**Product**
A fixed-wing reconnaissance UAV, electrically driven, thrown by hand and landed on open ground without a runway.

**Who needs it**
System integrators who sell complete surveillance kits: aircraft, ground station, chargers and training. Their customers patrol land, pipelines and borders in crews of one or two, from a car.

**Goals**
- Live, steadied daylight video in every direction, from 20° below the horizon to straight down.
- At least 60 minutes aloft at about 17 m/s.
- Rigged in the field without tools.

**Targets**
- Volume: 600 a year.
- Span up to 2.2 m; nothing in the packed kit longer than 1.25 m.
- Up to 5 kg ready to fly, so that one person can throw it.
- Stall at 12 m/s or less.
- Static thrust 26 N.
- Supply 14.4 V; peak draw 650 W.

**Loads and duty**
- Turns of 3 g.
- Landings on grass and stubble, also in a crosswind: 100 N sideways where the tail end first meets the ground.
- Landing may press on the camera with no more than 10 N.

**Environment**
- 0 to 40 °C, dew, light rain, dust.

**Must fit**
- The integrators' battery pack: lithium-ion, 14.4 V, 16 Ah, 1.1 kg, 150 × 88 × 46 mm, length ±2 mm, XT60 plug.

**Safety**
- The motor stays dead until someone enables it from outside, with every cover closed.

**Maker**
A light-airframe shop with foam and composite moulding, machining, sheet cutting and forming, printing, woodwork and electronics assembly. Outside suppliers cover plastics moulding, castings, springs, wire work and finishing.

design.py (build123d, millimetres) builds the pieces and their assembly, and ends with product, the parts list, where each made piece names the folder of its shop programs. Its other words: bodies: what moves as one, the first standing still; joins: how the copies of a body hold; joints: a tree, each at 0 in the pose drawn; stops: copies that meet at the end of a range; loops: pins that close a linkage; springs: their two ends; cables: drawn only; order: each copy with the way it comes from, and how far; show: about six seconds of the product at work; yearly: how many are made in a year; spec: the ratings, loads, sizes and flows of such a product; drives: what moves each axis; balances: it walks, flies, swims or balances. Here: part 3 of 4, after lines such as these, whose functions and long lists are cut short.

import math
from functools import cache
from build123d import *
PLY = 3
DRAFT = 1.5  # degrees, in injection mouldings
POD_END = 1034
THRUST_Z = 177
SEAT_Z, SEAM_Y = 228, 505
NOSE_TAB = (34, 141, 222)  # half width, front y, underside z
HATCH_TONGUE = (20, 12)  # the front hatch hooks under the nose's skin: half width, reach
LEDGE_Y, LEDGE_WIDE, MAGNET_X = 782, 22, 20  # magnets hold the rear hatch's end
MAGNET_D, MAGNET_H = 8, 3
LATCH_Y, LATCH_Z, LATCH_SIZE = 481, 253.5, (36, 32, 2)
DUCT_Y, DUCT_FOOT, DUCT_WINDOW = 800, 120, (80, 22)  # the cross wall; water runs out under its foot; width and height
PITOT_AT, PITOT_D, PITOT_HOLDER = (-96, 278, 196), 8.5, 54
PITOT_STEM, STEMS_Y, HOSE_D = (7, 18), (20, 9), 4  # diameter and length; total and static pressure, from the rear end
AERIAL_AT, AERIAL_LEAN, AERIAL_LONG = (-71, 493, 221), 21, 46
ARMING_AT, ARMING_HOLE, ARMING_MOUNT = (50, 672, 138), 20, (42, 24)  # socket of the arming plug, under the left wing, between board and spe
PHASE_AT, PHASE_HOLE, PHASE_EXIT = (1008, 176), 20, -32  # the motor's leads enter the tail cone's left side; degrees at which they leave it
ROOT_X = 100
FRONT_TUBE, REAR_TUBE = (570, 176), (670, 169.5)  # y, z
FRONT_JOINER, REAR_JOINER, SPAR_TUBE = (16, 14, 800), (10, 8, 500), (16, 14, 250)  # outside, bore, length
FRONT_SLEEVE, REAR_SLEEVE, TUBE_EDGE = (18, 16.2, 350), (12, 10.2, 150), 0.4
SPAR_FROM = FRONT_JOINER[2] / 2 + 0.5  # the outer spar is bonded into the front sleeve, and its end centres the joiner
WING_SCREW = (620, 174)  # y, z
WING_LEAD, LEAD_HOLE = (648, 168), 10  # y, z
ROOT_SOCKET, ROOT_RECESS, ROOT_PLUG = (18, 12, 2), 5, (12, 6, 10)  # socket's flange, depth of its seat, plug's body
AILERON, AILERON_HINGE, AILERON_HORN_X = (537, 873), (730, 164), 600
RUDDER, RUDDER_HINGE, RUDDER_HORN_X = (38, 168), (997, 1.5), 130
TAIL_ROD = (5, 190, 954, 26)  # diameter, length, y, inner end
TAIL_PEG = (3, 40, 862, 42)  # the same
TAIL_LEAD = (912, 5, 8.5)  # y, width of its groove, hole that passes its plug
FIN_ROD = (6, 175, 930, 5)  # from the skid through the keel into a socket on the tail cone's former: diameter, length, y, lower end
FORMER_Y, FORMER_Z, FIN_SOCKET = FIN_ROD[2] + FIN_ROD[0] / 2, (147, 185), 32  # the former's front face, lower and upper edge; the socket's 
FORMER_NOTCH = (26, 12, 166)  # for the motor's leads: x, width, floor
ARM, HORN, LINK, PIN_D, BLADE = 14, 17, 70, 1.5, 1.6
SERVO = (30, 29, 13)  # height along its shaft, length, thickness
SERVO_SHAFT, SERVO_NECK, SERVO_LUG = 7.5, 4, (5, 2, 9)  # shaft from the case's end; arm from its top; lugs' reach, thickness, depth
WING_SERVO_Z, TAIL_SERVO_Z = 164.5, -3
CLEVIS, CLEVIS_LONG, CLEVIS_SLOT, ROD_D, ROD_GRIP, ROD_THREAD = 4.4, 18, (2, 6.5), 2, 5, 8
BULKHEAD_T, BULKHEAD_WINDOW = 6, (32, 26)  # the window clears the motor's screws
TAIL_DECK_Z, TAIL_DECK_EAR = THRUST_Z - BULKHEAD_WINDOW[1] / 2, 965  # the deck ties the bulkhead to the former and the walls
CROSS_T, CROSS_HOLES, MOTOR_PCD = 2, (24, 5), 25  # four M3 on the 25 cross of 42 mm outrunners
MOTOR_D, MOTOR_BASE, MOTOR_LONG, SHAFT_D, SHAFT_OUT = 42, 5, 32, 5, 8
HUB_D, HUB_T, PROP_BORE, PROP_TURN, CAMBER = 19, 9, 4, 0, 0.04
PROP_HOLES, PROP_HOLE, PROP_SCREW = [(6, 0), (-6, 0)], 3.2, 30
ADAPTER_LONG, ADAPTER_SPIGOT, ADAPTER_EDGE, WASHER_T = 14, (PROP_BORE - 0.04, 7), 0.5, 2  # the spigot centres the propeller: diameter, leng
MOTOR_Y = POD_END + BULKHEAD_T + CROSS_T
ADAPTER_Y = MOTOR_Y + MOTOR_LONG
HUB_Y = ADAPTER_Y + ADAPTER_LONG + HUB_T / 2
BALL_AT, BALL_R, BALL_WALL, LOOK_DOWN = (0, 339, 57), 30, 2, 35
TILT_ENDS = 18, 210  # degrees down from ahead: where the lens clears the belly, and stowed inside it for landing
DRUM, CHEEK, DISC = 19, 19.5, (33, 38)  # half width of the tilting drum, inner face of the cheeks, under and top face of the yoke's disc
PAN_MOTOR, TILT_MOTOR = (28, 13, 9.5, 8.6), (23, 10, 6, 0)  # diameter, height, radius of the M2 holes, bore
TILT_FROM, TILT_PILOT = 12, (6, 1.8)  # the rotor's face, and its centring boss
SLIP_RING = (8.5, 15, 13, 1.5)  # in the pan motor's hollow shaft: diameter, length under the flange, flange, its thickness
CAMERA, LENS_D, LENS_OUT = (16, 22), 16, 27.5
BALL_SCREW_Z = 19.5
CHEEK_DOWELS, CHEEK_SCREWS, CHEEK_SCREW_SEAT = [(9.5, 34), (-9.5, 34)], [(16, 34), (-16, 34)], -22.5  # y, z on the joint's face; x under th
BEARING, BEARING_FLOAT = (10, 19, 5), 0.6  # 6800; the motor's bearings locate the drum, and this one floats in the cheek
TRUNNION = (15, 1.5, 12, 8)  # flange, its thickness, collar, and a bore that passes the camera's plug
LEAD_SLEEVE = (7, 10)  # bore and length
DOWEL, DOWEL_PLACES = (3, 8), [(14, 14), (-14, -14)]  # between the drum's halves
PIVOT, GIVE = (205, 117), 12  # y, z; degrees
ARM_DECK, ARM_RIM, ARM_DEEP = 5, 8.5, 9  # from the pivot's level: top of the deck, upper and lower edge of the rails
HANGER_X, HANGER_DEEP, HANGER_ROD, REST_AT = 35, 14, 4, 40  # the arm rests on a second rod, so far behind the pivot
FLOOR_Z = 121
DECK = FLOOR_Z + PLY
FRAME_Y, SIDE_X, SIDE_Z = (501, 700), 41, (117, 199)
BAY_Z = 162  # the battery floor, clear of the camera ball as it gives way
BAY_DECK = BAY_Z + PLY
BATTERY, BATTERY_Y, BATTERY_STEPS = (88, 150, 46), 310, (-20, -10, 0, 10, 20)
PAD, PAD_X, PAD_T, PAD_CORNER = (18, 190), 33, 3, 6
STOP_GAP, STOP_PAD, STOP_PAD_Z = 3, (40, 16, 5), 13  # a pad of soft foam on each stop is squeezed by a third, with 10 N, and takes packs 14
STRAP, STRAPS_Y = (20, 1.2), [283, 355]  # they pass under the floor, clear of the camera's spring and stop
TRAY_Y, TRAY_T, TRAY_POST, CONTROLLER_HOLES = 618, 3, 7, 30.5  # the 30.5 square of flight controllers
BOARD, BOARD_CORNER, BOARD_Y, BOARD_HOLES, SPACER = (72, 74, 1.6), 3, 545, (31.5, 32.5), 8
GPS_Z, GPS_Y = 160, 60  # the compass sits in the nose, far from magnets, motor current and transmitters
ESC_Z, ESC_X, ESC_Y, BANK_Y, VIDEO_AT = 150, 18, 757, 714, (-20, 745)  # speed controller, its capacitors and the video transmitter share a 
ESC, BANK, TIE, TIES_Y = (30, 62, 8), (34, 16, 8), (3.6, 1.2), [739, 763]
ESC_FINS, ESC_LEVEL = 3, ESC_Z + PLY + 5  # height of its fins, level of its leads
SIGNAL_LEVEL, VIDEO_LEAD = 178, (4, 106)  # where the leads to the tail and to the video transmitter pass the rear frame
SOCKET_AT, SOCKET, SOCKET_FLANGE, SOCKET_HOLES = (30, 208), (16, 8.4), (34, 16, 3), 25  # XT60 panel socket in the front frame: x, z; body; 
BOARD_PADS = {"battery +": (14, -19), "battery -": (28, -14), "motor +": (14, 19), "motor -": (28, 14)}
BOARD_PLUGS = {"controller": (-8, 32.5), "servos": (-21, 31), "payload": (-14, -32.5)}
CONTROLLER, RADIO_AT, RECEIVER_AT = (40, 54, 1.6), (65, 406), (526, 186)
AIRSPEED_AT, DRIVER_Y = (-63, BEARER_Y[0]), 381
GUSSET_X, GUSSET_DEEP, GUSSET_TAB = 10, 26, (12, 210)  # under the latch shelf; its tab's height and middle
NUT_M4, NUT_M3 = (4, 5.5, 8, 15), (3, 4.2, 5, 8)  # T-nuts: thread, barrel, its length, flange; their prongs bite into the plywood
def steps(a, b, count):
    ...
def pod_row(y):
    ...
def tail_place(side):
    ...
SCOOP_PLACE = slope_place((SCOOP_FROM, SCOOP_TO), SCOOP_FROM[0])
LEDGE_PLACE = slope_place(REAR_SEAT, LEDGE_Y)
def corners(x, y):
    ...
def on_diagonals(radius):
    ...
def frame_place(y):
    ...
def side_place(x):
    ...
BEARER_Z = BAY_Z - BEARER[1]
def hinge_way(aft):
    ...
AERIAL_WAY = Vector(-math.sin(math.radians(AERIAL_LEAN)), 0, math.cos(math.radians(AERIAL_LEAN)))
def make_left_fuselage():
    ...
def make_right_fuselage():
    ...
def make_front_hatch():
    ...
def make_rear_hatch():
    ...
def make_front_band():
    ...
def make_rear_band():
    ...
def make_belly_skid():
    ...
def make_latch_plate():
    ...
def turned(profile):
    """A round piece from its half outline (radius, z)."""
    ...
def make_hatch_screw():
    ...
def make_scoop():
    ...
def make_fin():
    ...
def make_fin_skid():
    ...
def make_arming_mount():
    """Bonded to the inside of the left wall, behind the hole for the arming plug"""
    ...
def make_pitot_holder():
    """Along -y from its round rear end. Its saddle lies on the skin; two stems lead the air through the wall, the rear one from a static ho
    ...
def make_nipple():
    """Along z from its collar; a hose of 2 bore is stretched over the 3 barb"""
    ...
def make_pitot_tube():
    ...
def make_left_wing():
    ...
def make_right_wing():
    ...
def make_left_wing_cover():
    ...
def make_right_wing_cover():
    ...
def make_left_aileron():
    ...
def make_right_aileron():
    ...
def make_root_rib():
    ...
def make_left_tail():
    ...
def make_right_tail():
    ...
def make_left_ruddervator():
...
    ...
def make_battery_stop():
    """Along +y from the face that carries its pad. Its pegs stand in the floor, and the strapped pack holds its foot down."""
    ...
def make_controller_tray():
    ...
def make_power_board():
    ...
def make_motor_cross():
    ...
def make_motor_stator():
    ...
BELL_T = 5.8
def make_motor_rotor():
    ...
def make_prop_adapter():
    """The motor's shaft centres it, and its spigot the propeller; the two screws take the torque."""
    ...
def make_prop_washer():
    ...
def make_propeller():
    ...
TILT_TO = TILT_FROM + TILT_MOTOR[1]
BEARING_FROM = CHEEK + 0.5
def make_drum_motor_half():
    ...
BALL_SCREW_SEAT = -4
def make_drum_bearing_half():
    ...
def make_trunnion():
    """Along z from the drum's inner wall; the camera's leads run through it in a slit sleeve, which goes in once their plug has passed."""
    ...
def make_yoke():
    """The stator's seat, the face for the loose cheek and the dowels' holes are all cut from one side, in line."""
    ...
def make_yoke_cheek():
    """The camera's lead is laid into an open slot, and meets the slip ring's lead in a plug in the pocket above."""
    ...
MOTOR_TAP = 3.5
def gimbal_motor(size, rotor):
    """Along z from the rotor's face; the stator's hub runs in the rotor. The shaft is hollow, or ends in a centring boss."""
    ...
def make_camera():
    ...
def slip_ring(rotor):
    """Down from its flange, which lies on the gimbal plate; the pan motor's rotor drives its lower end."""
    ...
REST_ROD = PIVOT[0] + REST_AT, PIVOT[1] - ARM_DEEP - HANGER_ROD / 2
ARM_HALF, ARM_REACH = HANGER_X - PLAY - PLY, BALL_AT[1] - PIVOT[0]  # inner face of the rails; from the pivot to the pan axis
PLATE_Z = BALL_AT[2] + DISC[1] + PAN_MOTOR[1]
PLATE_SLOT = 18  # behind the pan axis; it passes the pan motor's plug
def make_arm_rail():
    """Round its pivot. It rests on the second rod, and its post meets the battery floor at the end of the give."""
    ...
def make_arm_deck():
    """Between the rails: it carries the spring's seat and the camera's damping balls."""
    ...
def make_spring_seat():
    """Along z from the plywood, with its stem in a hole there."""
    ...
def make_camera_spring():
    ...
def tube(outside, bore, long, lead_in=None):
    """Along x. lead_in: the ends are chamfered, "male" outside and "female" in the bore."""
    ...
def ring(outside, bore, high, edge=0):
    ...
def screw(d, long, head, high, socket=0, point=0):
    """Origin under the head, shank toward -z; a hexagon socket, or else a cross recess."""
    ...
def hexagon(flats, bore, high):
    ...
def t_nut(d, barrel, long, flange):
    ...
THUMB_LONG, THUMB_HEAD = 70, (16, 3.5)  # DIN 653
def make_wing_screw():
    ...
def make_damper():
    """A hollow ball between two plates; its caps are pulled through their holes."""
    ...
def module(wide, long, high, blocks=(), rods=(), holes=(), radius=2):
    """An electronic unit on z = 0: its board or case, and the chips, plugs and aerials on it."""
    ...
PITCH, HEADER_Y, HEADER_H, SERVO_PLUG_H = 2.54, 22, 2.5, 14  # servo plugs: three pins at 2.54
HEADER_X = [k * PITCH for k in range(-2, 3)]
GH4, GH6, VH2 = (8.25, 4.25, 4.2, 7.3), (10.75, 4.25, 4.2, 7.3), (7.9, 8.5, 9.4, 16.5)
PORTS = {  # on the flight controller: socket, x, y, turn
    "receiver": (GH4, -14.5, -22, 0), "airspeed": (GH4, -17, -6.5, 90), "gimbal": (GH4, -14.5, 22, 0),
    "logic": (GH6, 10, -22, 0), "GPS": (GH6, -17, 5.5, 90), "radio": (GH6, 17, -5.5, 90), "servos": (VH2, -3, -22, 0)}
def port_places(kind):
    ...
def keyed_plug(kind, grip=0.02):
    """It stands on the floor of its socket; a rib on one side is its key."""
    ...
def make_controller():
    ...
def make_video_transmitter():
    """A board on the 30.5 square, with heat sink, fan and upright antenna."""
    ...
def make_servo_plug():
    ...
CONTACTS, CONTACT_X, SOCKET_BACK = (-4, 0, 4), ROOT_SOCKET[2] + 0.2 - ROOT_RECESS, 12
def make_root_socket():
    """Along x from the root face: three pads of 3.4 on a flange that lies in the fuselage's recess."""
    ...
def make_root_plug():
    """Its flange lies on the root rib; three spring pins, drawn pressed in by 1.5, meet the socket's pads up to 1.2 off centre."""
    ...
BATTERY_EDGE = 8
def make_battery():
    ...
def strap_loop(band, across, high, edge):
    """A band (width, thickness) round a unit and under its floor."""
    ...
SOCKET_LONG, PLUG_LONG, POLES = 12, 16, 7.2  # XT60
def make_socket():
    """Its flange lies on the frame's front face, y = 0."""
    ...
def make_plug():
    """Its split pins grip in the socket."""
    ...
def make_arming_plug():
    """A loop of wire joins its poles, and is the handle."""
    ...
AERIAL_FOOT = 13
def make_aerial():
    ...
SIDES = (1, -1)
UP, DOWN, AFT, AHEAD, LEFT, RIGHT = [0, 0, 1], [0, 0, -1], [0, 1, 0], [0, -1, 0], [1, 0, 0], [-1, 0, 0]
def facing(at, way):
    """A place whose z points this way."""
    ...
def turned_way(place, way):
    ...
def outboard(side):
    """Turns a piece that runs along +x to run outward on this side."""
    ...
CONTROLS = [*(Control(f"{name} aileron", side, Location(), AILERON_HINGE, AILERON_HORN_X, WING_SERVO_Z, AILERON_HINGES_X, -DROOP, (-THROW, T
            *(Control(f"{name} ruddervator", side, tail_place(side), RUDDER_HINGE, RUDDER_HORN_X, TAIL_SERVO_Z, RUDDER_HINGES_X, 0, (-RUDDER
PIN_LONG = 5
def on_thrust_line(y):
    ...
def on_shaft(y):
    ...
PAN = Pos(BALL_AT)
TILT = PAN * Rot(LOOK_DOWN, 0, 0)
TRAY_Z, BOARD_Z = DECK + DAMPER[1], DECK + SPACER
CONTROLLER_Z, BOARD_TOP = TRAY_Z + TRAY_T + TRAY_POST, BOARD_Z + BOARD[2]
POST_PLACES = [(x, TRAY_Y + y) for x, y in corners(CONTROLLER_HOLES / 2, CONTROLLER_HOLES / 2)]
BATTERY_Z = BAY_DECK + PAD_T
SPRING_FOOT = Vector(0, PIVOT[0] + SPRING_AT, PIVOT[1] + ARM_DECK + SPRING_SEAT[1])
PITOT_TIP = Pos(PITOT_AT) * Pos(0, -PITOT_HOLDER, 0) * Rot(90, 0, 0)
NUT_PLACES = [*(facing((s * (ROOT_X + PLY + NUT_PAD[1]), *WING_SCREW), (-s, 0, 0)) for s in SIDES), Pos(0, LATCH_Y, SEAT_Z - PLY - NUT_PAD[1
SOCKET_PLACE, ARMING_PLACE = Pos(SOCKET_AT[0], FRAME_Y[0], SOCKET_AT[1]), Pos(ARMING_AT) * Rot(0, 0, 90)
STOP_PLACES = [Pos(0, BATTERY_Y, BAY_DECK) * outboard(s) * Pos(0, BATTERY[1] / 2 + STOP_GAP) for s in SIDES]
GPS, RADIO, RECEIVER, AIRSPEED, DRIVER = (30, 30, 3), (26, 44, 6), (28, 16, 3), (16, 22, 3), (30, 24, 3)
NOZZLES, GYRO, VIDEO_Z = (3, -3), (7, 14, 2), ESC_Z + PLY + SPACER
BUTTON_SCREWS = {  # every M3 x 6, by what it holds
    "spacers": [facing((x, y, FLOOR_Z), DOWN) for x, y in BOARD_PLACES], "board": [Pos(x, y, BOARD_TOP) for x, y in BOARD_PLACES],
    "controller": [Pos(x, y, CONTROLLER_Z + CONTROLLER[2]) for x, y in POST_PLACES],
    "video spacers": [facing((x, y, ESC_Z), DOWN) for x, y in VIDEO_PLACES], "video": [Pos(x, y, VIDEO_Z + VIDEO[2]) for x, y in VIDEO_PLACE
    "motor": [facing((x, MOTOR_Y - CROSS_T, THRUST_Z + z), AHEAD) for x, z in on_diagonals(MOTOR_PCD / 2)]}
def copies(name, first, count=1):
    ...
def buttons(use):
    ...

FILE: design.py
def control_copies(k):
    """The copies that belong to control k."""
    hinges = sum(len(c.forks) for c in CONTROLS[:k]) + 1, len(CONTROLS[k].forks)
    return dict(surface=f"{CONTROLS[k].name.capitalize()}-1", panel=["Left wing-1", "Right wing-1", "Left tail-1", "Right tail-1"][k], horn=f"Horn-{k + 1}", case=f"Servo case-{k + 1}",
                arm=f"Servo arm-{k + 1}", rod=f"Pushrod-{k + 1}", clevises=copies("Clevis", 2 * k + 1, 2), pins=copies("Clevis pin", 2 * k + 1, 2),
                nuts=copies("Lock nut", 2 * k + 1, 2), forks=copies("Hinge fork", *hinges), tongues=copies("Hinge tongue", *hinges))


# ---------------------------------------------------------------- order of assembly
def put(what, way=None, travel=30):
    step = {"put": what if isinstance(what, list) else [what]}
    return step | {"from": list(way), "travel": travel} if way else step


def group(name, first, *rest):
    return {"group": name, "steps": [put(first), *rest]}


def control_groups(k):
    c, n = CONTROLS[k], control_copies(k)
    link = turned_way(c.clevises[0], AFT)
    return [group(c.name, n["surface"], put(n["horn"], turned_way(c.horn, DOWN)), *(put(list(pair), turned_way(c.horn, -hinge_way(1))) for pair in zip(n["forks"], n["tongues"]))),
            group(f"{c.name} link", n["rod"], *(put(n[piece][end], Vector(link) * way, 10) for piece in ("nuts", "clevises") for end, way in enumerate((-1, 1))))]


def control_steps(k):
    c, n = CONTROLS[k], control_copies(k)
    return [put(f"@{c.name}", turned_way(c.base, -hinge_way(-1)), 70), put(f"@{c.name} link", c.below), put(n["pins"], Vector(c.axis) * c.side, 8)]


def wing_groups(k):
    name, n, inward = ("Left", "Right")[k], control_copies(k), [-SIDES[k], 0, 0]
    return [*control_groups(k), group(f"{name} rib", f"Root rib-{k + 1}", put(f"Nut pad-{k + 1}", -Vector(inward)), put(f"T-nut M4-{k + 1}", -Vector(inward)), put(f"Root plug-{k + 1}", inward)),
            group(f"{name} spar", f"Front sleeve-{k + 1}", put(f"Outer spar-{k + 1}", -Vector(inward), 60)),
            group(f"{name} wing", n["panel"], put(f"@{name} spar", DOWN, 40), put(f"Rear sleeve-{k + 1}", DOWN, 40), put([n["case"], n["arm"]], DOWN),
                  put(f"{name} wing cover-1", DOWN, 40), put(f"@{name} rib", inward), *control_steps(k))]


def tail_groups(k):
    c, n = CONTROLS[k], control_copies(k)
    return [*control_groups(k), group(n["panel"][:-2], n["panel"], put(f"Tail rod-{k - 1}", c.below), put(f"Tail peg-{k - 1}", Vector(c.axis) * -c.side),
                                      put([n["case"], n["arm"]], c.below), *control_steps(k))]


KEYED_PLUGS = [*copies("Signal plug 4", 1, 3), *copies("Signal plug 6", 1, 3), "Rail plug-1"]


def assembly_order():
    lens, (_, tab_y, _) = turned_way(TILT, AHEAD), NOSE_TAB
    return [
        group("bearing half", "Drum bearing half-1", put("Trunnion-1", LEFT), put(["Bearing outer ring-1", "Bearing inner ring-1"], RIGHT)),
        group("camera", "Camera-1", put("Camera gyro-1", -Vector(lens))),
        group("drum", "Drum motor half-1", put(["Tilt rotor-1", "Tilt stator-1"], LEFT), put(copies("Tilt motor screw", 1, 4), RIGHT), put(copies("Dowel", 1, 2), RIGHT), put("@camera", RIGHT),
              put("@bearing half", RIGHT), put("Lead sleeve-1", RIGHT), put(copies("Tapping screw", 1, 2), RIGHT), put("Lens window-1", lens)),
        group("pan drive", "Gimbal plate-1", put(["Pan rotor-1", "Pan stator-1"], DOWN), put(copies("Pan motor screw", 5, 4), UP), put(["Slip ring housing-1", "Slip ring rotor-1"], UP),
              put("Gimbal driver-1", UP)),
        group("deck", "Arm deck-1", put("Spring seat-2", UP)),
        group("ball", "Yoke-1", put(copies("Dowel", 3, 2), RIGHT), put("@pan drive", UP), put(copies("Pan motor screw", 1, 4), DOWN, 70), {"put": ["@drum"], "path": [[-3, 0, 0], [0, 0, -70]]},
              put(copies("Tilt motor screw", 5, 4), LEFT), put("Yoke cheek-1", RIGHT), put(copies("Tapping screw", 3, 2), RIGHT), put(copies("Damping ball", 1, 4), UP), put("@deck", UP),
              put("Arm rail-1", LEFT), put("Arm rail-2", RIGHT)),
        group("ESC tray", "ESC tray-1", put(copies("Spacer", 5, 4), UP), put(buttons("video spacers"), DOWN), put("Video transmitter-1", UP, 60), put(buttons("video"), UP, 60)),
        group("tray", "Controller tray-1", put(copies("Insert", 1, 4), UP)),
        group("latch shelf", "Latch shelf-1", put("Nut pad-3", DOWN), put("T-nut M4-3", DOWN)),
        group("frame", "Equipment floor-1", put(copies("Spacer", 1, 4), UP), put(buttons("spacers"), DOWN), put("Power board-1", UP), put(buttons("board"), UP),
              put(copies("Damping ball", 5, 4), UP), put("@tray", UP), put("Flight controller-1", UP), put(buttons("controller"), UP),
              *(put(plug, UP) for plug in copies("Servo plug", 1, 5)), put(KEYED_PLUGS, UP), put("Side frame-1", LEFT), put("Side frame-2", RIGHT), put("Receiver-1", UP, 80),
              put("Front frame-1", AHEAD), put("Rear frame-1", AFT), put("@ESC tray", AFT), put("Battery socket-1", AHEAD),
              put(copies("Socket screw", 1, 2), AFT, 10), put(copies("Latch gusset", 1, 2), AHEAD), put("@latch shelf", UP)),
        group("nose shelf", "GPS shelf-1", put("GPS receiver-1", UP)),
        group("front bearer", "Front bearer-1", put(copies("T-nut M3", 5, 2), DOWN), put("Airspeed sensor-1", UP)),
        group("rear bearer", "Rear bearer-1", put(copies("T-nut M3", 7, 2), DOWN), put("Telemetry radio-1", DOWN)),
        group("arming", "Arming mount-1", put("Arming socket-1", LEFT), put(copies("Socket screw", 3, 2), RIGHT, 10)),
        *(group(f"stop {k}", f"Battery stop-{k}", put(f"Stop pad-{k}", way)) for k, way in ((1, AHEAD), (2, AFT))),
        group("battery floor", "Battery floor-1", put([*copies("Camera hanger", 1, 2), "Spring seat-1"], DOWN), put("Camera spring-1", DOWN), put("@ball", DOWN, 70),
              put(copies("Hanger rod", 1, 2), LEFT, HANGER_LONG + 4), put(copies("Battery pad", 1, 2), UP), put("@stop 1", UP), put("@stop 2", UP),
              put("Battery-1", UP, 60), {"put": copies("Battery strap", 1, 2), "in_place": "threaded"}),
        group("rear ledge", "Rear ledge-1", put(copies("Magnet", 1, 2), turned_way(LEDGE_PLACE, UP))),
        group("front hatch", "Front hatch-1", put("Latch plate-1", UP)),
        group("rear hatch", "Rear hatch-1", put(copies("Magnet", 3, 2), turned_way(LEDGE_PLACE, DOWN))),
        group("fin", "Fin-1", put("Fin rod-1", LEFT), put("Fin skid-1", DOWN), put("Fin socket-1", UP, 40), put("Fin former-1", AFT), put("Tail deck-1", AFT)),
        group("bulkhead", "Bulkhead-1", put(copies("T-nut M3", 1, 4), AHEAD)),
        group("motor", ["Motor stator-1", "Motor rotor-1"], put("Motor cross-1", AHEAD), put(buttons("motor"), AHEAD)),
        group("pitot", "Pitot holder-1", put("Pitot tube-1", AHEAD), put(copies("Hose nipple", 1, 2), LEFT)),
        *wing_groups(0), *wing_groups(1), *tail_groups(2), *tail_groups(3),
        put("Left fuselage-1"), put("@arming", RIGHT, 110), put("@frame", RIGHT, 110), put("@nose shelf", RIGHT, 60), put("@front bearer", RIGHT, 110), put("@rear bearer", RIGHT, 110),
        put("@rear ledge", RIGHT, 60), put("@fin", RIGHT, 60),
        put("Right fuselage-1", RIGHT, 110), put("Root socket-1", LEFT), put("Root socket-2", RIGHT), put("@bulkhead", AFT),
        {"put": ["Speed controller-1"], "path": [[0, 0, 2], [0, -20, 0], [0, 0, 90]]}, {"put": copies("Cable tie", 1, 2), "in_place": "threaded"}, put("Capacitor bank-1", UP, 90),
        put("@motor", AFT), put(copies("Mount screw", 1, 4), AFT, 50),
        put("@Left tail", CONTROLS[2].axis, 60), put("@Right tail", -Vector(CONTROLS[3].axis), 60), put("Scoop-1", turned_way(SCOOP_PLACE, UP), 40), put("Belly skid-1", DOWN),
        put("@pitot", RIGHT, 40), put("Aerial-1", AERIAL_WAY), put("@battery floor", UP, 250), put(copies("Mount screw", 5, 4), UP, 120),
        put(["Front joiner-1", "Rear joiner-1"], LEFT, 520), put("@Left wing", LEFT, 320), put("@Right wing", RIGHT, 320),
        *({"put": [f"Wing screw-{k + 1}"], "path": [[-side * (THUMB_LONG + 1), 0, 0], [0, 0, 100]]} for k, side in enumerate(SIDES)),
        put("Prop adapter-1", AFT), put("Propeller-1", AFT), put("Prop washer-1", AFT), put(copies("Prop screw", 1, 2), AFT, 40),
        put("@rear hatch", UP, 70), {"put": ["Battery plug-1"], "path": [[0, -10, 0], [0, 0, 70]]},
        {"put": ["@front hatch"], "turn": {"at": [0, tab_y, round(pod_row(tab_y)[1])], "axis": LEFT, "angle": 6}, "path": [[0, HATCH_TONGUE[1] + 2, 1], [0, 0, 60]]},
        put("Hatch screw-1", UP, 40), put(["Front band-1", "Rear band-1"], UP, 80), put("Arming plug-1", LEFT)]


def joined(how, first, *others):
    return [[first, other, how] for other in others]


def all_joins():
    # Screws in the motors, the camera ball and the M3 T-nuts are set with thread lock
    halves = "Left fuselage-1", "Right fuselage-1"
    joins = [*joined("glue", *halves)]
    for half in halves:
        joins += joined("glue", half, "Front frame-1", "Rear frame-1", "Front bearer-1", "Rear bearer-1", "GPS shelf-1", "Rear ledge-1", "ESC tray-1", "Bulkhead-1",
                        "Fin former-1", "Tail deck-1", "Fin-1", "Fin rod-1", "Scoop-1", "Belly skid-1", "Front band-1", "Rear band-1")
    for k, (half, name) in enumerate(zip(halves, ("Left", "Right")), 1):
        joins += joined("glue", half, f"Side frame-{k}", f"{name} tail-1", f"Tail rod-{k}", f"Tail peg-{k}", f"Root socket-{k}")
        joins += joined("glue", f"Side frame-{k}", "Equipment floor-1", "Front frame-1", "Rear frame-1")
        joins += joined("glue", f"{name} wing-1", f"{name} wing cover-1", *(f"{piece}-{k}" for piece in ("Front sleeve", "Rear sleeve", "Outer spar", "Root rib")))
        joins += joined("glue", f"Root rib-{k}", *(f"{piece}-{k}" for piece in ("Front sleeve", "Rear sleeve", "Nut pad", "Root plug")))
        joins += joined("glue", f"Front sleeve-{k}", f"Outer spar-{k}") + joined("glue", f"{name} tail-1", f"Tail rod-{k}", f"Tail peg-{k}")
        joins += joined("tie", f"Battery strap-{k}", "Battery-1", "Battery floor-1") + joined("glue", f"Camera hanger-{k}", "Battery floor-1", *copies("Hanger rod", 1, 2))
        joins += joined("tie", f"Cable tie-{k}", "Speed controller-1", "ESC tray-1") + joined("glue", f"Battery stop-{k}", f"Stop pad-{k}")
        joins += joined("glue", f"Latch gusset-{k}", "Front frame-1", "Latch shelf-1") + joined("magnet", f"Magnet-{k}", f"Magnet-{k + 2}")
    for k in range(4):
        n = control_copies(k)
        joins += joined("glue", n["panel"], n["case"], *n["forks"]) + joined("glue", n["surface"], n["horn"], *n["tongues"])
        joins += [[clevis, pin, "press"] for clevis, pin in zip(n["clevises"], n["pins"])]
        joins += joined("snap", f"Damping ball-{k + 1}", "Gimbal plate-1", "Arm deck-1") + joined("snap", f"Damping ball-{k + 5}", "Equipment floor-1", "Controller tray-1")
    return joins + [
        *joined("glue", "Front frame-1", "Equipment floor-1", "Latch shelf-1"), *joined("glue", "Rear frame-1", "Equipment floor-1", "ESC tray-1"),
        *joined("glue", "Front bearer-1", "Airspeed sensor-1", *copies("T-nut M3", 5, 2)), *joined("glue", "Rear bearer-1", "Telemetry radio-1", *copies("T-nut M3", 7, 2)),
        *([f"Nut pad-{k}", f"T-nut M4-{k}", "glue"] for k in (1, 2, 3)), *joined("glue", "Battery floor-1", "Spring seat-1", *copies("Battery pad", 1, 2)),
        *joined("glue", "Bulkhead-1", "Tail deck-1", *copies("T-nut M3", 1, 4)), *joined("glue", "Right fuselage-1", "Pitot holder-1", "Aerial-1"),
        *joined("glue", "Front hatch-1", "Latch plate-1", "Front band-1"), *joined("glue", "Rear hatch-1", "Rear band-1", *copies("Magnet", 3, 2)), *joined("glue", "Rear ledge-1", *copies("Magnet", 1, 2)),
        *joined("glue", "Pitot holder-1", "Pitot tube-1", *copies("Hose nipple", 1, 2)), *joined("glue", "Fin rod-1", "Fin-1", "Fin skid-1", "Fin socket-1"),
        *joined("glue", "Fin former-1", "Fin socket-1", "Tail deck-1"), *joined("glue", "Arm deck-1", "Spring seat-2", *copies("Arm rail", 1, 2)),
        *joined("glue", "Camera-1", "Drum motor half-1", "Lens window-1", "Camera gyro-1"), *joined("glue", "Gimbal plate-1", "Gimbal driver-1", "Slip ring housing-1"),
        *([a, b, "glue"] for a, b in (("Latch shelf-1", "Nut pad-3"), ("GPS shelf-1", "GPS receiver-1"), ("ESC tray-1", "Capacitor bank-1"),
                                      ("Side frame-2", "Receiver-1"), ("Fin-1", "Fin skid-1"), ("Left fuselage-1", "Arming mount-1"), ("Pan rotor-1", "Slip ring rotor-1"),
                                      ("Trunnion-1", "Drum bearing half-1"), ("Trunnion-1", "Lead sleeve-1"))),
        *joined("press", "Controller tray-1", *copies("Insert", 1, 4)), *joined("press", "Flight controller-1", *copies("Servo plug", 1, 5), *KEYED_PLUGS),
        *joined("press", "Drum motor half-1", *copies("Dowel", 1, 2)), *joined("press", "Yoke-1", *copies("Dowel", 3, 2)),
        ["Battery socket-1", "Battery plug-1", "press"], ["Arming socket-1", "Arming plug-1", "press"], ["Trunnion-1", "Bearing inner ring-1", "press"]]


# ---------------------------------------------------------------- leads
def lead(d, finish, *corners_):
    """A cable from corner to corner, bent at a little over three diameters. A corner is (x, y, z), or (body, x, y, z)."""
    bodies = [c[0] if len(c) == 4 else "airframe" for c in corners_]
    points = [Vector(*c[-3:]) for c in corners_]
    ways = [(b - a).normalized() for a, b in zip(points, points[1:])]
    through = [(bodies[0], points[0], ways[0])]
    for body, p, before, after in zip(bodies[1:], points[1:], ways, ways[1:]):
        back = 3.2 * d * math.tan(math.radians(before.get_angle(after)) / 2)
        through += [(body, p - before * back, before), (body, p + after * back, after)] if back > 0.3 else [(body, p, after)]
    through.append((bodies[-1], points[-1], ways[-1]))
    return {"d": d, "finish": finish, "through": [[body, [round(v, 2) for v in p], [round(v, 3) for v in way]] for body, p, way in through]}


RED, EARTH, SIGNAL, SERVO_LEAD = "red rubber", "black rubber", "grey rubber", "orange rubber"
ESC_FRONT, ESC_BACK = ESC_Y - ESC[1] / 2, ESC_Y + ESC[1] / 2


def pad(name, z=BOARD_TOP, aside=0):
    x, y = (BOARD_PADS | BOARD_PLUGS)[name]
    return x + aside, BOARD_Y + y, z


def port(name, z, aside=0):
    """From this height down into a plug on the flight controller."""
    socket, x, y, _ = PORTS[name]
    return [(x + aside, TRAY_Y + y, z), (x + aside, TRAY_Y + y, CONTROLLER_Z + CONTROLLER[2] + socket[3])]


def power_leads():
    """Battery, board, arming plug, capacitors and speed controller, with plus and minus side by side; then the motor's leads."""
    (socket_x, socket_z), frame, run, (arm_x, arm_y, arm_z) = SOCKET_AT, FRAME_Y[0], 155, ARMING_AT
    plus, minus, bank = ESC_X - POLES / 2, ESC_X + POLES / 2, (BANK_Y - BANK[1] / 2, BANK_Y + BANK[1] / 2)
    there, back, leads = arm_y - POLES / 2, arm_y + POLES / 2, []
    for inlet, colour, x, pole in (("battery +", RED, socket_x - POLES / 2, plus), ("battery -", EARTH, socket_x + POLES / 2, minus)):
        y, start = pad(inlet)[1] + 2, BATTERY_Y + BATTERY[1] / 2
        leads += [lead(4, colour, (x, start, socket_z), (x, start + 8, socket_z), (x, start + 44, socket_z - 36), (x, frame - 34, socket_z), (x, frame - SOCKET_FLANGE[2] - PLUG_LONG, socket_z)),
                  lead(4, colour, (x, frame + SOCKET_LONG, socket_z), (x, y, socket_z), (x, y, 180), pad(inlet, 152), pad(inlet)),
                  lead(4, colour, (pole, bank[1], ESC_LEVEL), (pole, ESC_FRONT, ESC_LEVEL))]
    leads += [lead(4, RED, pad("motor +"), pad("motor +", run), (26, 585, run), (26, 640, run), (22, there, arm_z), (arm_x - SOCKET_LONG, there, arm_z)),
              lead(4, RED, (arm_x - SOCKET_LONG, back, arm_z), (20, back, arm_z), (plus, 688, ESC_LEVEL), (plus, bank[0], ESC_LEVEL)),
              lead(4, EARTH, pad("motor -"), pad("motor -", run), (30.5, 585, run), (30.5, 650, run), (minus, 688, ESC_LEVEL), (minus, bank[0], ESC_LEVEL))]
    # Three phases and the index sensor. Their loop in the tail cone lets the speed controller come up through the hatch, where they unplug
    for d, colour, k in ((4, RED, -1), (4, "yellow rubber", 0), (4, EARTH, 1), (1.2, SIGNAL, 1.7)):
        turn, (y, z), x, notch = math.radians(PHASE_EXIT + 12 * (k - 1)), PHASE_AT, ESC_X + 7 * k, FORMER_NOTCH[0]
        rim = lambda r: (r * math.cos(turn), MOTOR_Y + 3, THRUST_Z + r * math.sin(turn))
        z += 4.8 * k - 1
        leads.append(lead(d, colour, rim(MOTOR_D / 2), rim(MOTOR_D / 2 + 18), (48, y + 8, z), (12, y - 10, z), (12, 970, z), (notch, 950, z),
                          (notch, 885, z), (-32, 875, z), (-32, 840, z), (x, 828 + 5 * k, ESC_LEVEL + 2 * (k + 1)), (x, ESC_BACK + 10, ESC_LEVEL), (x, ESC_BACK, ESC_LEVEL)))
    return leads


def servo_leads():
    header, plug_top, level, leads = TRAY_Y + HEADER_Y, CONTROLLER_Z + CONTROLLER[2] + HEADER_H + SERVO_PLUG_H, SIGNAL_LEVEL, []
    sill = ESC_Z + DUCT_WINDOW[1] - 4
    for side in SIDES:
        x, (y, z), tail = 2 * side * PITCH, WING_LEAD, lambda s: tuple((tail_place(side) * Pos(side * s, TAIL_LEAD[0], TAIL_SERVO_Z)).position)
        lane = -8 + 2 * side
        leads += [lead(2, SERVO_LEAD, (x, header, plug_top), (x, header, z), (side * 26, y, z), (side * (ROOT_X - SOCKET_BACK), y, z)),
                  lead(2, SERVO_LEAD, (side * (ROOT_X + ROOT_PLUG[2]), y, z), (side * (AILERON_HORN_X - SERVO_NECK - SERVO[0]), y, z)),
                  lead(2, SERVO_LEAD, (x / 2, header, plug_top), (x / 2, header, level), (x / 2, 770, level), (lane, DUCT_Y - 6, sill), (lane, DUCT_Y + 12, sill), (lane, 828, 189), (lane, 875, 189),
                       (side * 4.8, 895, 186), tail(4), tail(RUDDER_HORN_X - SERVO_NECK - SERVO[0]))]
    throttle = ESC_X - 12, ESC_FRONT + 3.5
    leads.append(lead(2, SERVO_LEAD, (0, header, plug_top), (0, header, level), (0, ESC_FRONT - 6, level), (*throttle, 169), (*throttle, ESC_Z + PLY + ESC[2])))
    leads.append(lead(2, SIGNAL, pad("controller"), pad("controller", 158), *port("logic", 158)))
    return leads + [lead(2, colour, pad("servos", aside=aside), pad("servos", 158, aside), (-15 + aside, 584, 168), *port("servos", 168, aside)) for aside, colour in ((2, RED), (-2, EARTH))]


def sensor_leads():
    """Pitot hoses, airspeed sensor, satellite receiver, control receiver with its aerial, and telemetry radio."""
    foot, rx_x, nozzle = Vector(AERIAL_AT) - AERIAL_WAY * AERIAL_FOOT, RECEIVER[2] / 2 - SIDE_X, BAY_Z + AIRSPEED[2] + 9
    (air_x, air_y), (pitot_x, pitot_y, pitot_z), (rx_y, rx_z), (radio_x, radio_y) = AIRSPEED_AT, PITOT_AT, RECEIVER_AT, RADIO_AT
    return [
        *(lead(HOSE_D, "clear", (pitot_x + PITOT_STEM[1] + 1, pitot_y - y, pitot_z), (lane, pitot_y - y, pitot_z), (air_x, air_y + at, z), (air_x, air_y + at, nozzle))
          for y, at, lane, z in zip(STEMS_Y, NOZZLES, (-56, -50), (192, 200))),
        lead(2, SIGNAL, (air_x, air_y + AIRSPEED[1] / 2, BAY_Z + 2), (air_x, 215, BAY_Z + 2), (-74, 300, 150), (-74, 440, 150), (-57, 485, 152), (-57, 532, 152), (-32, 540, 158), (-32, 595, 158), *port("airspeed", 158)),
        lead(2, SIGNAL, (-8, GPS_Y + GPS[1] / 2, GPS_Z + PLY + 2), (-8, 95, GPS_Z + PLY + 2), (-58, 160, 147), (-74, 300, 147), (-74, 440, 147),
             (-64, 485, 158), (-64, 536, 158), (-36, 544, 163), (-36, 610, 163), *port("GPS", 163)),
        *(lead(1.2, colour, (rx_x, rx_y + RECEIVER[0] / 2, rx_z + 3 + s), (rx_x, 552, rx_z + 3 + s), (-28, 590, rx_z + 3 + s), *port("receiver", 180 + s, s))
          for s, colour in ((-1.5, EARTH), (0, RED), (1.5, SIGNAL))),
        lead(1.2, EARTH, tuple(foot), tuple(foot - AERIAL_WAY * 20), (-58, 510, 190), (-54, 516, 205), (rx_x, 520, 205), (rx_x, 520, rx_z + RECEIVER[1] / 2)),
        lead(2, SIGNAL, (radio_x - 7, radio_y + RADIO[1] / 2, BEARER_Z - 3), (radio_x - 7, 534, BEARER_Z - 3), (SIDE_X - 4, 546, BEARER_Z - 3),
             (SIDE_X - 4, 562, 163), (SIDE_X - 4, 600, 163), *port("radio", 163))]


def camera_leads():
    """To the gimbal driver with slack for the arm's swing, on through the slip ring, and in a loose loop inside the drum to the camera."""
    (_, y, z), front, back, level, under = BALL_AT, DRIVER_Y - DRIVER[1] / 2, DRIVER_Y + DRIVER[1] / 2, PLATE_Z + PLY + 2, 104
    groove, ring_top, ring_end, gyro = z + DISC[0] + 2, PLATE_Z + PLY + SLIP_RING[3], PLATE_Z + PLY - SLIP_RING[1], CAMERA[1] / 2 + GYRO[2]
    on = lambda body, *points: [(body, *point) for point in points]
    in_drum = lambda *points: on("tilt", *((TILT * Pos(point)).position for point in points))
    slack = lambda x: [*on("camera arm", (x, back, level), (x, back + 8, level)), (x, back + 30, 84), (x, back + 60, 84), (x, back + 85, under)]
    pay_x, pay_y, _ = pad("payload")
    return [
        *(lead(1.6, colour, *slack(-10 + s)[:-1], (-61 + s, 484, 108), (-61 + s, 490, 148 - s), (pay_x + s, 496, 152 - s), (pay_x + s, pay_y, 152 - s), (pay_x + s, pay_y, BOARD_TOP))
          for s, colour in ((1.25, RED), (-1.25, EARTH))),
        lead(2, SIGNAL, *slack(-4), (-4, TRAY_Y, under), (-4, TRAY_Y, 128), (-36.5, TRAY_Y, 128), (-36.5, TRAY_Y + 6, 158), *port("gimbal", 158)),
        lead(2, EARTH, *slack(4), (VIDEO_LEAD[0], 690, VIDEO_LEAD[1]), (VIDEO_LEAD[0], 712, VIDEO_LEAD[1]), (*VIDEO_AT, 120), (*VIDEO_AT, VIDEO_Z)),
        lead(1.6, EARTH, *on("camera arm", (3, y + PAN_MOTOR[0] / 2 - 0.3, PLATE_Z - 2.5), (3, y + PLATE_SLOT + 4, level + 0.5), (3, front, level + 0.5))),
        lead(2, SIGNAL, *on("camera arm", (0, front, level), (0, y + PLATE_SLOT + 2, level), (0, y + 14, ring_top + 7), (0, y, ring_top + 7), (0, y, ring_top))),
        lead(1.2, EARTH, *on("pan", (1, y, ring_end), (1, y, groove), (TILT_TO, y, groove), (TILT_TO, y, z + TILT_MOTOR[0] / 2))),
        *(lead(1.2, colour, *on("pan", (-1, y + s, ring_end), (-1, y + s, groove), (-26.5, y + s, groove), (-26.5, y + s, z + s / 2)),
               *in_drum((-13, 1.6 + s, -1), (-12.7, 1.6 + s, 7.8 + s), (-12.4, -7.7 - s, 7.8 + s), (-12.2, -7.7 - s, -6.5 - s), (-12, 6, -6.5 - s), (-CAMERA[0] / 2, 6, -6.5 - s)))
          for s, colour in ((-0.7, RED), (0.7, EARTH))),
        lead(1, SIGNAL, *in_drum((0, gyro, 0), (0, gyro + 4, 0), (0, gyro + 4, 9), (0, CAMERA[1] / 2, 9)))]


def thread(male, d, pitch, start, end):
    return {"male": male, "d": d, "pitch": pitch, "from": list(start), "to": list(end)}


def made(material, finish, *names, **more):
    return {name: {"folder": name.lower().replace(" ", "_"), "material": material, "finish": finish, **more} for name in names}


def bought(what, grams, finish, material=None, **more):
    return {"bought": what, "grams": grams, "finish": finish, **({"material": material} if material else {}), **more}


def carbon(outside, bore, long):
    return bought(f"carbon fibre tube {outside} x {bore} x {long}" if bore else f"carbon fibre rod {outside} x {long}", round(math.pi / 4 * (outside ** 2 - bore ** 2) * long * 0.00155, 1), "black plastic")


def motor_taps(size, rotor):
    z, way = (0, 1) if rotor else (size[1], -1)
    return [thread(False, 2, 0.4, (x, y, z), (x, y, z + way * MOTOR_TAP)) for x, y in on_diagonals(size[2])]


if __name__ == "__main__":
    root_rib, side_frame, horn, clevis, pushrod = make_root_rib(), make_side_frame(), make_horn(), make_clevis(), make_pushrod()
    fork, tongue, servo_case, servo_arm, servo_plug = make_hinge_fork(), make_hinge_tongue(), make_servo_case(), make_servo_arm(), make_servo_plug()
    front_sleeve, rear_sleeve, outer_spar = tube(*FRONT_SLEEVE, "female"), tube(*REAR_SLEEVE, "female"), tube(*SPAR_TUBE)
    tail_rod, tail_peg, pin = tube(TAIL_ROD[0], 0, TAIL_ROD[1]), tube(TAIL_PEG[0], 0, TAIL_PEG[1]), ring(PIN_D, 0, PIN_LONG, 0.15)
    button, mount_screw, pan_screw, tilt_screw = screw(3, 6, 5.7, 1.65, 2), screw(3, 8, 5.7, 1.65, 2), screw(2, 6, 4, 1.6), screw(2, 5, 4, 1.6)
    tapping, wing_screw, nut_m4, nut_m3 = screw(2.2, 9.5, 4.2, 1.8, point=1.8), make_wing_screw(), t_nut(*NUT_M4), t_nut(*NUT_M3)
    magnet, damper, spacer, insert = ring(MAGNET_D, 0, MAGNET_H, 0.2), make_damper(), hexagon(5.5, 3, SPACER), turned([(1.5, -4), (2, -4), (2, 0), (1.5, 0)])
    root_plug, root_socket, lock_nut = make_root_plug(), make_root_socket(), hexagon(4, ROD_D, 1.6)
    nut_pad, socket_screw, nipple, gusset, dowel = make_nut_pad(), screw(2.5, 6, 5, 2.1), make_nipple(), make_latch_gusset(), ring(DOWEL[0], 0, DOWEL[1], 0.3)
    hanger, hanger_rod, battery_pad, battery_stop = make_camera_hanger(), tube(HANGER_ROD, 0, HANGER_LONG, "male"), make_battery_pad(), make_battery_stop()
    arm_rail, spring_seat, stop_pad, prop_screw = make_arm_rail(), make_spring_seat(), make_stop_pad(), screw(3, PROP_SCREW, 5.7, 1.65, 2)
    strap, cable_tie = strap_loop(STRAP, BATTERY[0], PLY + PAD_T + BATTERY[2], BATTERY_EDGE), strap_loop(TIE, ESC[0], PLY + ESC[2] + ESC_FINS, 2)
    plug_4, plug_6, bank = keyed_plug(GH4), keyed_plug(GH6), module(*BANK, rods=[(10, (x, 0, BANK[2]), UP, 12.5) for x in (-11, 0, 11)])
    speed_controller = module(*ESC, [(x, 0, 1.6, 48, ESC_FINS) for x in steps(-12, 12, 6)])
    gps, receiver, airspeed = module(*GPS, [(0, 0, 25, 25, 5)]), module(*RECEIVER, [(-3, 0, 14, 12, 2)]), module(*AIRSPEED, [(0, 0, 10, 14, 4)], [(2.4, (0, y, 3), UP, 9) for y in NOZZLES])
    radio = module(*RADIO, [(0, -5, 20, 28, 3)], [(5, (-8, 16, 6), UP, 52)])
    driver = module(*DRIVER, [(-6, 0, 8, 8, 1.4), (7, -5, 5, 5, 1.2), (7, 5, 5, 5, 1.2)])

    assembly = Compound(children=[
        Location() * make_left_fuselage(),  # Left fuselage-1
        Location() * make_right_fuselage(),  # Right fuselage-1
        Location() * make_front_hatch(),  # Front hatch-1
        Location() * make_rear_hatch(),  # Rear hatch-1
        Location() * make_front_band(),  # Front band-1
        Location() * make_rear_band(),  # Rear band-1
        Location() * make_belly_skid(),  # Belly skid-1
        Pos(0, LATCH_Y, LATCH_Z) * make_latch_plate(),  # Latch plate-1
        Pos(0, LATCH_Y, LATCH_Z + LATCH_SIZE[2]) * make_hatch_screw(),  # Hatch screw-1
        *[LEDGE_PLACE * Pos(x, 0, z) * magnet for z in (-MAGNET_H, 0) for x in (-MAGNET_X, MAGNET_X)],  # Magnet
        SCOOP_PLACE * make_scoop(),  # Scoop-1
        Location() * make_fin(),  # Fin-1
        Location() * make_fin_skid(),  # Fin skid-1
        Pos(0, *FIN_ROD[2:]) * ring(FIN_ROD[0], 0, FIN_ROD[1], 0.3),  # Fin rod-1
        Pos(PITOT_AT) * make_pitot_holder(),  # Pitot holder-1
        PITOT_TIP * make_pitot_tube(),  # Pitot tube-1
        *[Pos(PITOT_AT) * facing((PITOT_STEM[1], -y, 0), LEFT) * nipple for y in STEMS_Y],  # Hose nipple
        facing(AERIAL_AT, AERIAL_WAY) * make_aerial(),  # Aerial-1
        Location() * make_left_wing(),  # Left wing-1
        Location() * make_right_wing(),  # Right wing-1
        Location() * make_left_wing_cover(),  # Left wing cover-1
        Location() * make_right_wing_cover(),  # Right wing cover-1
        *[side_place(x) * root_rib for x in (ROOT_X, -ROOT_X - PLY)],  # Root rib

        *[Pos(s * ROOT_X, *FRONT_TUBE) * outboard(s) * front_sleeve for s in SIDES],  # Front sleeve
        *[Pos(s * ROOT_X, *REAR_TUBE) * outboard(s) * rear_sleeve for s in SIDES],  # Rear sleeve
        *[Pos(s * SPAR_FROM, *FRONT_TUBE) * outboard(s) * outer_spar for s in SIDES],  # Outer spar
        Pos(-FRONT_JOINER[2] / 2, *FRONT_TUBE) * tube(*FRONT_JOINER, "male"),  # Front joiner-1
        Pos(-REAR_JOINER[2] / 2, *REAR_TUBE) * tube(*REAR_JOINER, "male"),  # Rear joiner-1
        *[place * nut_pad for place in NUT_PLACES],  # Nut pad
        *[place * nut_m4 for place in NUT_PLACES],  # T-nut M4
        *[facing((s * SIDE_X, *WING_SCREW), (-s, 0, 0)) * wing_screw for s in SIDES],  # Wing screw
        *[Pos(s * ROOT_X, *WING_LEAD) * outboard(s) * root_plug for s in SIDES],  # Root plug
        *[Pos(s * ROOT_X, *WING_LEAD) * outboard(s) * root_socket for s in SIDES],  # Root socket
        tail_place(1) * make_left_tail(),  # Left tail-1
        tail_place(-1) * make_right_tail(),  # Right tail-1
        *[tail_place(s) * Pos(s * TAIL_ROD[3], TAIL_ROD[2], 0) * outboard(s) * tail_rod for s in SIDES],  # Tail rod
        *[tail_place(s) * Pos(s * TAIL_PEG[3], TAIL_PEG[2], 0) * outboard(s) * tail_peg for s in SIDES],  # Tail peg
        CONTROLS[0].surface * make_left_aileron(),  # Left aileron-1
        CONTROLS[1].surface * make_right_aileron(),  # Right aileron-1
        CONTROLS[2].surface * make_left_ruddervator(),  # Left ruddervator-1
        CONTROLS[3].surface * make_right_ruddervator(),  # Right ruddervator-1
        *[place * fork for c in CONTROLS for place in c.forks],  # Hinge fork
        *[place * tongue for c in CONTROLS for place in c.tongues],  # Hinge tongue
        *[c.horn * horn for c in CONTROLS],  # Horn
        *[c.case * servo_case for c in CONTROLS],  # Servo case
        *[c.arm * servo_arm for c in CONTROLS],  # Servo arm
        *[c.rod * pushrod for c in CONTROLS],  # Pushrod
        *[place * clevis for c in CONTROLS for place in c.clevises],  # Clevis
        *[place * side_place(-PIN_LONG / 2) * pin for c in CONTROLS for place in c.clevises],  # Clevis pin
        *[place * facing((0, CLEVIS_END, 0), AFT) * lock_nut for c in CONTROLS for place in c.clevises],  # Lock nut
        frame_place(FRAME_Y[0]) * make_front_frame(),  # Front frame-1
        frame_place(FRAME_Y[1]) * make_rear_frame(),  # Rear frame-1
        *[side_place(x) * side_frame for x in (SIDE_X, -SIDE_X - PLY)],  # Side frame
        Pos(0, 0, FLOOR_Z) * make_equipment_floor(),  # Equipment floor-1
        Pos(0, 0, BEARER_Z) * make_front_bearer(),  # Front bearer-1
        Pos(0, 0, BEARER_Z) * make_rear_bearer(),  # Rear bearer-1
        Pos(0, 0, BAY_Z) * make_battery_floor(),  # Battery floor-1
        Pos(0, 0, SEAT_Z - PLY) * make_latch_shelf(),  # Latch shelf-1
        *[side_place(s * GUSSET_X - PLY / 2) * gusset for s in SIDES],  # Latch gusset
        Pos(0, 0, GPS_Z) * make_gps_shelf(),  # GPS shelf-1
        LEDGE_PLACE * Pos(0, 0, -PLY) * make_rear_ledge(),  # Rear ledge-1
        Pos(0, 0, ESC_Z) * make_esc_tray(),  # ESC tray-1
        frame_place(FORMER_Y) * make_fin_former(),  # Fin former-1
        Pos(0, FORMER_Y, 0) * Rot(90, 0, 0) * make_fin_socket(),  # Fin socket-1
        Pos(0, 0, TAIL_DECK_Z) * make_tail_deck(),  # Tail deck-1
        Pos(0, POD_END + BULKHEAD_T, THRUST_Z) * Rot(90, 0, 0) * make_bulkhead(),  # Bulkhead-1
        *[on_thrust_line(POD_END) * Pos(x, y) * nut_m3 for x, y in corners(*CROSS_HOLES)],  # T-nut M3
        *[Pos(x, y, BEARER_Z) * nut_m3 for x, y in FLOOR_PLACES],  # T-nut M3
        on_thrust_line(MOTOR_Y - CROSS_T) * make_motor_cross(),  # Motor cross-1
        *[on_thrust_line(MOTOR_Y) * Pos(x, y) * mount_screw for x, y in corners(*CROSS_HOLES)],  # Mount screw
        *[Pos(x, y, BAY_DECK) * mount_screw for x, y in FLOOR_PLACES],  # Mount screw
        on_thrust_line(MOTOR_Y) * make_motor_stator(),  # Motor stator-1
        on_shaft(MOTOR_Y) * make_motor_rotor(),  # Motor rotor-1
        on_shaft(ADAPTER_Y) * make_prop_adapter(),  # Prop adapter-1
        on_shaft(HUB_Y) * make_propeller(),  # Propeller-1
        on_shaft(HUB_Y + HUB_T / 2) * make_prop_washer(),  # Prop washer-1
        *[on_shaft(HUB_Y + HUB_T / 2) * Pos(x, y, WASHER_T) * prop_screw for x, y in PROP_HOLES],  # Prop screw
        *[side_place(x) * hanger for x in (HANGER_X, -HANGER_X - PLY)],  # Camera hanger
        *[Pos(-HANGER_LONG / 2, *at) * hanger_rod for at in (PIVOT, REST_ROD)],  # Hanger rod
        *[Pos(0, *PIVOT) * side_place(x) * arm_rail for x in (ARM_HALF, -ARM_HALF - PLY)],  # Arm rail
        Pos(0, *PIVOT) * Pos(0, 0, ARM_DECK - PLY) * make_arm_deck(),  # Arm deck-1
        Pos(SPRING_FOOT) * make_camera_spring(),  # Camera spring-1
        *[facing((0, SPRING_FOOT.Y, z), way) * spring_seat for z, way in ((BAY_Z, DOWN), (PIVOT[1] + ARM_DECK, UP))],  # Spring seat
        Pos(0, BALL_AT[1], PLATE_Z) * make_gimbal_plate(),  # Gimbal plate-1
        Pos(0, BALL_AT[1], PLATE_Z + PLY) * slip_ring(False),  # Slip ring housing-1
        Pos(0, BALL_AT[1], PLATE_Z + PLY) * slip_ring(True),  # Slip ring rotor-1
        PAN * Pos(0, 0, DISC[1]) * gimbal_motor(PAN_MOTOR, False),  # Pan stator-1
        PAN * Pos(0, 0, DISC[1]) * gimbal_motor(PAN_MOTOR, True),  # Pan rotor-1
        *[PAN * facing((x, y, DISC[0] + 2), DOWN) * pan_screw for x, y in on_diagonals(PAN_MOTOR[2])],  # Pan motor screw
        *[Pos(x, BALL_AT[1] + y, PLATE_Z + PLY) * pan_screw for x, y in on_diagonals(PAN_MOTOR[2])],  # Pan motor screw
        PAN * make_yoke(),  # Yoke-1
        PAN * make_yoke_cheek(),  # Yoke cheek-1
        PAN * side_place(TILT_FROM) * gimbal_motor(TILT_MOTOR, False),  # Tilt stator-1
        TILT * side_place(TILT_FROM) * gimbal_motor(TILT_MOTOR, True),  # Tilt rotor-1
        *[TILT * facing((TILT_FROM - BALL_WALL, y, z), RIGHT) * tilt_screw for y, z in on_diagonals(TILT_MOTOR[2])],  # Tilt motor screw
        *[PAN * facing((TILT_TO + 2, y, z), LEFT) * tilt_screw for y, z in on_diagonals(TILT_MOTOR[2])],  # Tilt motor screw
        PAN * facing((-BEARING_FROM, 0, 0), RIGHT) * ring(BEARING[1], 13.4, BEARING[2]),  # Bearing outer ring-1
        PAN * facing((-BEARING_FROM, 0, 0), RIGHT) * ring(12.9, BEARING[0], BEARING[2]),  # Bearing inner ring-1
        TILT * make_drum_motor_half(),  # Drum motor half-1
        TILT * make_drum_bearing_half(),  # Drum bearing half-1
        TILT * facing((BALL_WALL - DRUM, 0, 0), RIGHT) * make_trunnion(),  # Trunnion-1
        TILT * facing((BALL_WALL + TRUNNION[1] + 0.25 - DRUM, 0, 0), RIGHT) * ring(TRUNNION[3] - 0.04, *LEAD_SLEEVE),  # Lead sleeve-1
        *[TILT * facing((-DOWEL[1] / 2, y, z), LEFT) * dowel for y, z in DOWEL_PLACES],  # Dowel
        *[PAN * facing((-CHEEK - DOWEL[1] / 2, y, z), LEFT) * dowel for y, z in CHEEK_DOWELS],  # Dowel
        *[TILT * facing((BALL_SCREW_SEAT, 0, s * BALL_SCREW_Z), RIGHT) * tapping for s in SIDES],  # Tapping screw
        *[PAN * facing((CHEEK_SCREW_SEAT, y, z), RIGHT) * tapping for y, z in CHEEK_SCREWS],  # Tapping screw
        TILT * make_camera(),  # Camera-1
        TILT * Pos(0, CAMERA[1] / 2) * Rot(-90, 0, 0) * module(*GYRO, [(0, 4, 3, 3, 0.8)], radius=1),  # Camera gyro-1
        TILT * facing((0, -LENS_OUT, 0), AHEAD) * ring(LENS_D - 0.2, 0, 1),  # Lens window-1
        Pos(0, DRIVER_Y, PLATE_Z + PLY) * driver,  # Gimbal driver-1
        *[Pos(x, y, PLATE_Z + PLY) * damper for x, y in GIMBAL_PLACES],  # Damping ball
        *[Pos(x, y, DECK) * damper for x, y in TRAY_PLACES],  # Damping ball
        *[place * button for places in BUTTON_SCREWS.values() for place in places],  # Button screw
        Pos(0, TRAY_Y, TRAY_Z) * make_controller_tray(),  # Controller tray-1
        *[Pos(x, y, CONTROLLER_Z) * insert for x, y in POST_PLACES],  # Insert
        Pos(0, TRAY_Y, CONTROLLER_Z) * make_controller(),  # Flight controller-1
        *[Pos(x, TRAY_Y + HEADER_Y, CONTROLLER_Z + CONTROLLER[2] + HEADER_H) * servo_plug for x in HEADER_X],  # Servo plug
        *[Pos(0, TRAY_Y, CONTROLLER_Z) * place * plug_4 for place in port_places(GH4)],  # Signal plug 4
        *[Pos(0, TRAY_Y, CONTROLLER_Z) * place * plug_6 for place in port_places(GH6)],  # Signal plug 6
        Pos(0, TRAY_Y, CONTROLLER_Z) * port_places(VH2)[0] * keyed_plug(VH2),  # Rail plug-1
        *[Pos(x, y, DECK) * spacer for x, y in BOARD_PLACES],  # Spacer
        *[Pos(x, y, ESC_Z + PLY) * spacer for x, y in VIDEO_PLACES],  # Spacer
        Pos(0, BOARD_Y, BOARD_Z) * make_power_board(),  # Power board-1
        Pos(ESC_X, ESC_Y, ESC_Z + PLY) * speed_controller,  # Speed controller-1
        *[Pos(ESC_X, y, ESC_Z) * cable_tie for y in TIES_Y],  # Cable tie
        Pos(ESC_X, BANK_Y, ESC_Z + PLY) * bank,  # Capacitor bank-1
        Pos(0, GPS_Y, GPS_Z + PLY) * gps,  # GPS receiver-1
        Pos(*RADIO_AT, BEARER_Z) * Rot(180, 0, 0) * radio,  # Telemetry radio-1
        Pos(-SIDE_X, *RECEIVER_AT) * side_place(0) * receiver,  # Receiver-1
        Pos(*VIDEO_AT, VIDEO_Z) * make_video_transmitter(),  # Video transmitter-1
        Pos(*AIRSPEED_AT, BAY_Z) * airspeed,  # Airspeed sensor-1
        *[Pos(s * PAD_X, BATTERY_Y, BAY_DECK) * battery_pad for s in SIDES],  # Battery pad
        *[place * battery_stop for place in STOP_PLACES],  # Battery stop
        *[place * Rot(90 - DRAFT, 0, 0) * Pos(0, STOP_PAD_Z) * stop_pad for place in STOP_PLACES],  # Stop pad
        Pos(0, BATTERY_Y, BATTERY_Z) * make_battery(),  # Battery-1
        *[Pos(0, y, BAY_Z) * strap for y in STRAPS_Y],  # Battery strap
        SOCKET_PLACE * make_socket(),  # Battery socket-1
        *[place * facing((x, PLY, 0), AFT) * socket_screw for place in (SOCKET_PLACE, ARMING_PLACE) for x in SOCKET_SCREWS],  # Socket screw
        SOCKET_PLACE * make_plug(),  # Battery plug-1
        Location() * make_arming_mount(),  # Arming mount-1
        ARMING_PLACE * make_socket(),  # Arming socket-1
        ARMING_PLACE * make_arming_plug(),  # Arming plug-1
    ])

GREY, DARK, BLACK = "#c2c2c2 plastic", "#4a4a4a plastic", "black plastic"
SERVO_NAME = "digital servo 20 g, 5 V, metal gears 280:1, ball bearing, potentiometer, 0.35 N m"
MOTOR_NAME = "brushless outrunner motor 42 x 32, 600 rpm/V, 14.4 V 600 W, two ball bearings, two M3 at 12 in the bell, index Hall sensor in line with them"
PAN_NAME = "brushless gimbal motor 28 x 13, hollow shaft, ball bearings, magnetic encoder, 12 V 4 W"
TILT_NAME = "brushless gimbal motor 23 x 10, ball bearings, magnetic encoder, 12 V 3 W"
RING_NAME = "capsule slip ring 8.5, 12 ways of 1 A, with leads and plugs"
HINGE_NAME = "barbed nylon hinge point 2.5 with steel pin"
PANEL_SOCKET = bought("XT60 panel socket 60 A", 6, "yellow plastic", threads=[thread(False, 2.5, 0.45, (x, 0, 0), (x, -SOCKET_FLANGE[2], 0)) for x in SOCKET_SCREWS])
SERVO_TORQUE, SERVO_SPEED = 0.35, 400
NAMES = [control_copies(k) for k in range(4)]
LOOK_AHEAD, STOW = (end - LOOK_DOWN for end in TILT_ENDS)

product = {
    "name": "Chaklun reconnaissance UAV",
    "yearly": 600,
    "balances": True,
    "pieces": {
        # Dense fine-bead foam, 150 g/l, moulded in grey: it bears thin walls, so wings and fuselage are ribbed shells
        **made("foam", GREY, "Left fuselage", "Right fuselage", "Front hatch", "Rear hatch", "Left wing", "Right wing", "Left wing cover", "Right wing cover",
               "Left aileron", "Right aileron", "Left tail", "Right tail", "Left ruddervator", "Right ruddervator", "Fin"),
        **made("plywood", "birch", "Front frame", "Rear frame", "Side frame", "Equipment floor", "Front bearer", "Rear bearer", "Battery floor", "Nut pad",
               "Latch shelf", "Latch gusset", "GPS shelf", "Rear ledge", "ESC tray", "Fin former", "Fin socket", "Tail deck", "Camera hanger", "Arm rail", "Arm deck", "Gimbal plate"),
        **made("plywood", "#c2c2c2 paint", "Root rib", "Bulkhead"),
        **made("foam", "black foam", "Battery pad", "Stop pad"),  # soft sheet foam
        **made("ABS", GREY, "Belly skid"),
        **made("ABS", "white plastic", "Latch plate"),
        **made("PA12", GREY, "Fin skid"),
        **made("ASA", GREY, "Scoop", inside=BLACK),
        **made("ASA", DARK, "Battery stop"),
        **made("PA12", "white plastic", "Pitot holder"),
        **made("PA12", DARK, "Yoke", "Yoke cheek", "Drum motor half", "Drum bearing half", "Controller tray", "Spring seat", "Arming mount"),
        **made("stainless steel 304", "stainless steel", "Camera spring"),
        **made("stainless steel 304", "stainless steel", "Pushrod", threads=[thread(True, ROD_D, 0.4, (0, 0, z), (0, 0, z + ROD_THREAD)) for z in (0, ROD_LONG - ROD_THREAD)]),
        **made("aluminium 6061-T6", "aluminium", "Hatch screw", "Pitot tube", "Prop adapter", "Prop washer", "Motor cross", "Trunnion"),
        **made("FR4", "green plastic", "Power board"),
        "Front joiner": carbon(*FRONT_JOINER), "Rear joiner": carbon(*REAR_JOINER), "Front sleeve": carbon(*FRONT_SLEEVE), "Rear sleeve": carbon(*REAR_SLEEVE),
        "Outer spar": carbon(*SPAR_TUBE), "Tail rod": carbon(TAIL_ROD[0], 0, TAIL_ROD[1]), "Tail peg": carbon(TAIL_PEG[0], 0, TAIL_PEG[1]),
        "Fin rod": carbon(FIN_ROD[0], 0, FIN_ROD[1]), "Hanger rod": carbon(HANGER_ROD, 0, HANGER_LONG),
        "Propeller": bought("propeller 14 x 7, glass-filled nylon, balanced, bore 4 and two screw holes at 12", 34, "#2a2a2a plastic", "PA6-GF30"),
        "Horn": bought("nylon control horn 17", 0.9, "white plastic", "PA6"),
        "Clevis": bought("nylon clevis M2", 0.3, "white plastic", "PA6", threads=[thread(False, ROD_D, 0.4, (0, CLEVIS_END, 0), (0, CLEVIS_END - CLEVIS_BORE, 0))]),
        **{name: bought("hook-and-loop band 42 wide, cut to length", grams, "#555555 fabric", "fabric", flexible=True) for name, grams in (("Front band", 3.3), ("Rear band", 2.5))},
        "Servo case": bought(SERVO_NAME, 19, BLACK), "Servo arm": bought(SERVO_NAME, 1, "white plastic"),
        "Hinge fork": bought(HINGE_NAME, 0.15, GREY, "PA6"), "Hinge tongue": bought(HINGE_NAME, 0.1, GREY, "PA6"),
        "Motor stator": bought(MOTOR_NAME, 85, "#555555 paint", threads=[thread(False, 3, 0.5, (x, y, 0), (x, y, MOTOR_BASE)) for x, y in on_diagonals(MOTOR_PCD / 2)]),
        "Motor rotor": bought(MOTOR_NAME, 60, "#555555 paint", threads=[thread(False, 3, 0.5, (x, y, MOTOR_LONG), (x, y, MOTOR_LONG - BELL_T)) for x, y in PROP_HOLES]),
        "Pan stator": bought(PAN_NAME, 15, "black paint", threads=motor_taps(PAN_MOTOR, False)), "Pan rotor": bought(PAN_NAME, 13, "black paint", threads=motor_taps(PAN_MOTOR, True)),
        "Tilt stator": bought(TILT_NAME, 8, "black paint", threads=motor_taps(TILT_MOTOR, False)), "Tilt rotor": bought(TILT_NAME, 7, "black paint", threads=motor_taps(TILT_MOTOR, True)),
        "Bearing outer ring": {"bought": "BEARING 6800"}, "Bearing inner ring": {"bought": "BEARING 6800"},
        "Camera": bought("daylight camera module with lens, 12 V 2 W", 20, BLACK),
        "Camera gyro": bought("gyro and accelerometer sensor board for the gimbal, I2C, 5 V 0.02 W", 0.5, "blue plastic"),
        "Slip ring housing": bought(RING_NAME, 2, BLACK), "Slip ring rotor": bought(RING_NAME, 1, BLACK),
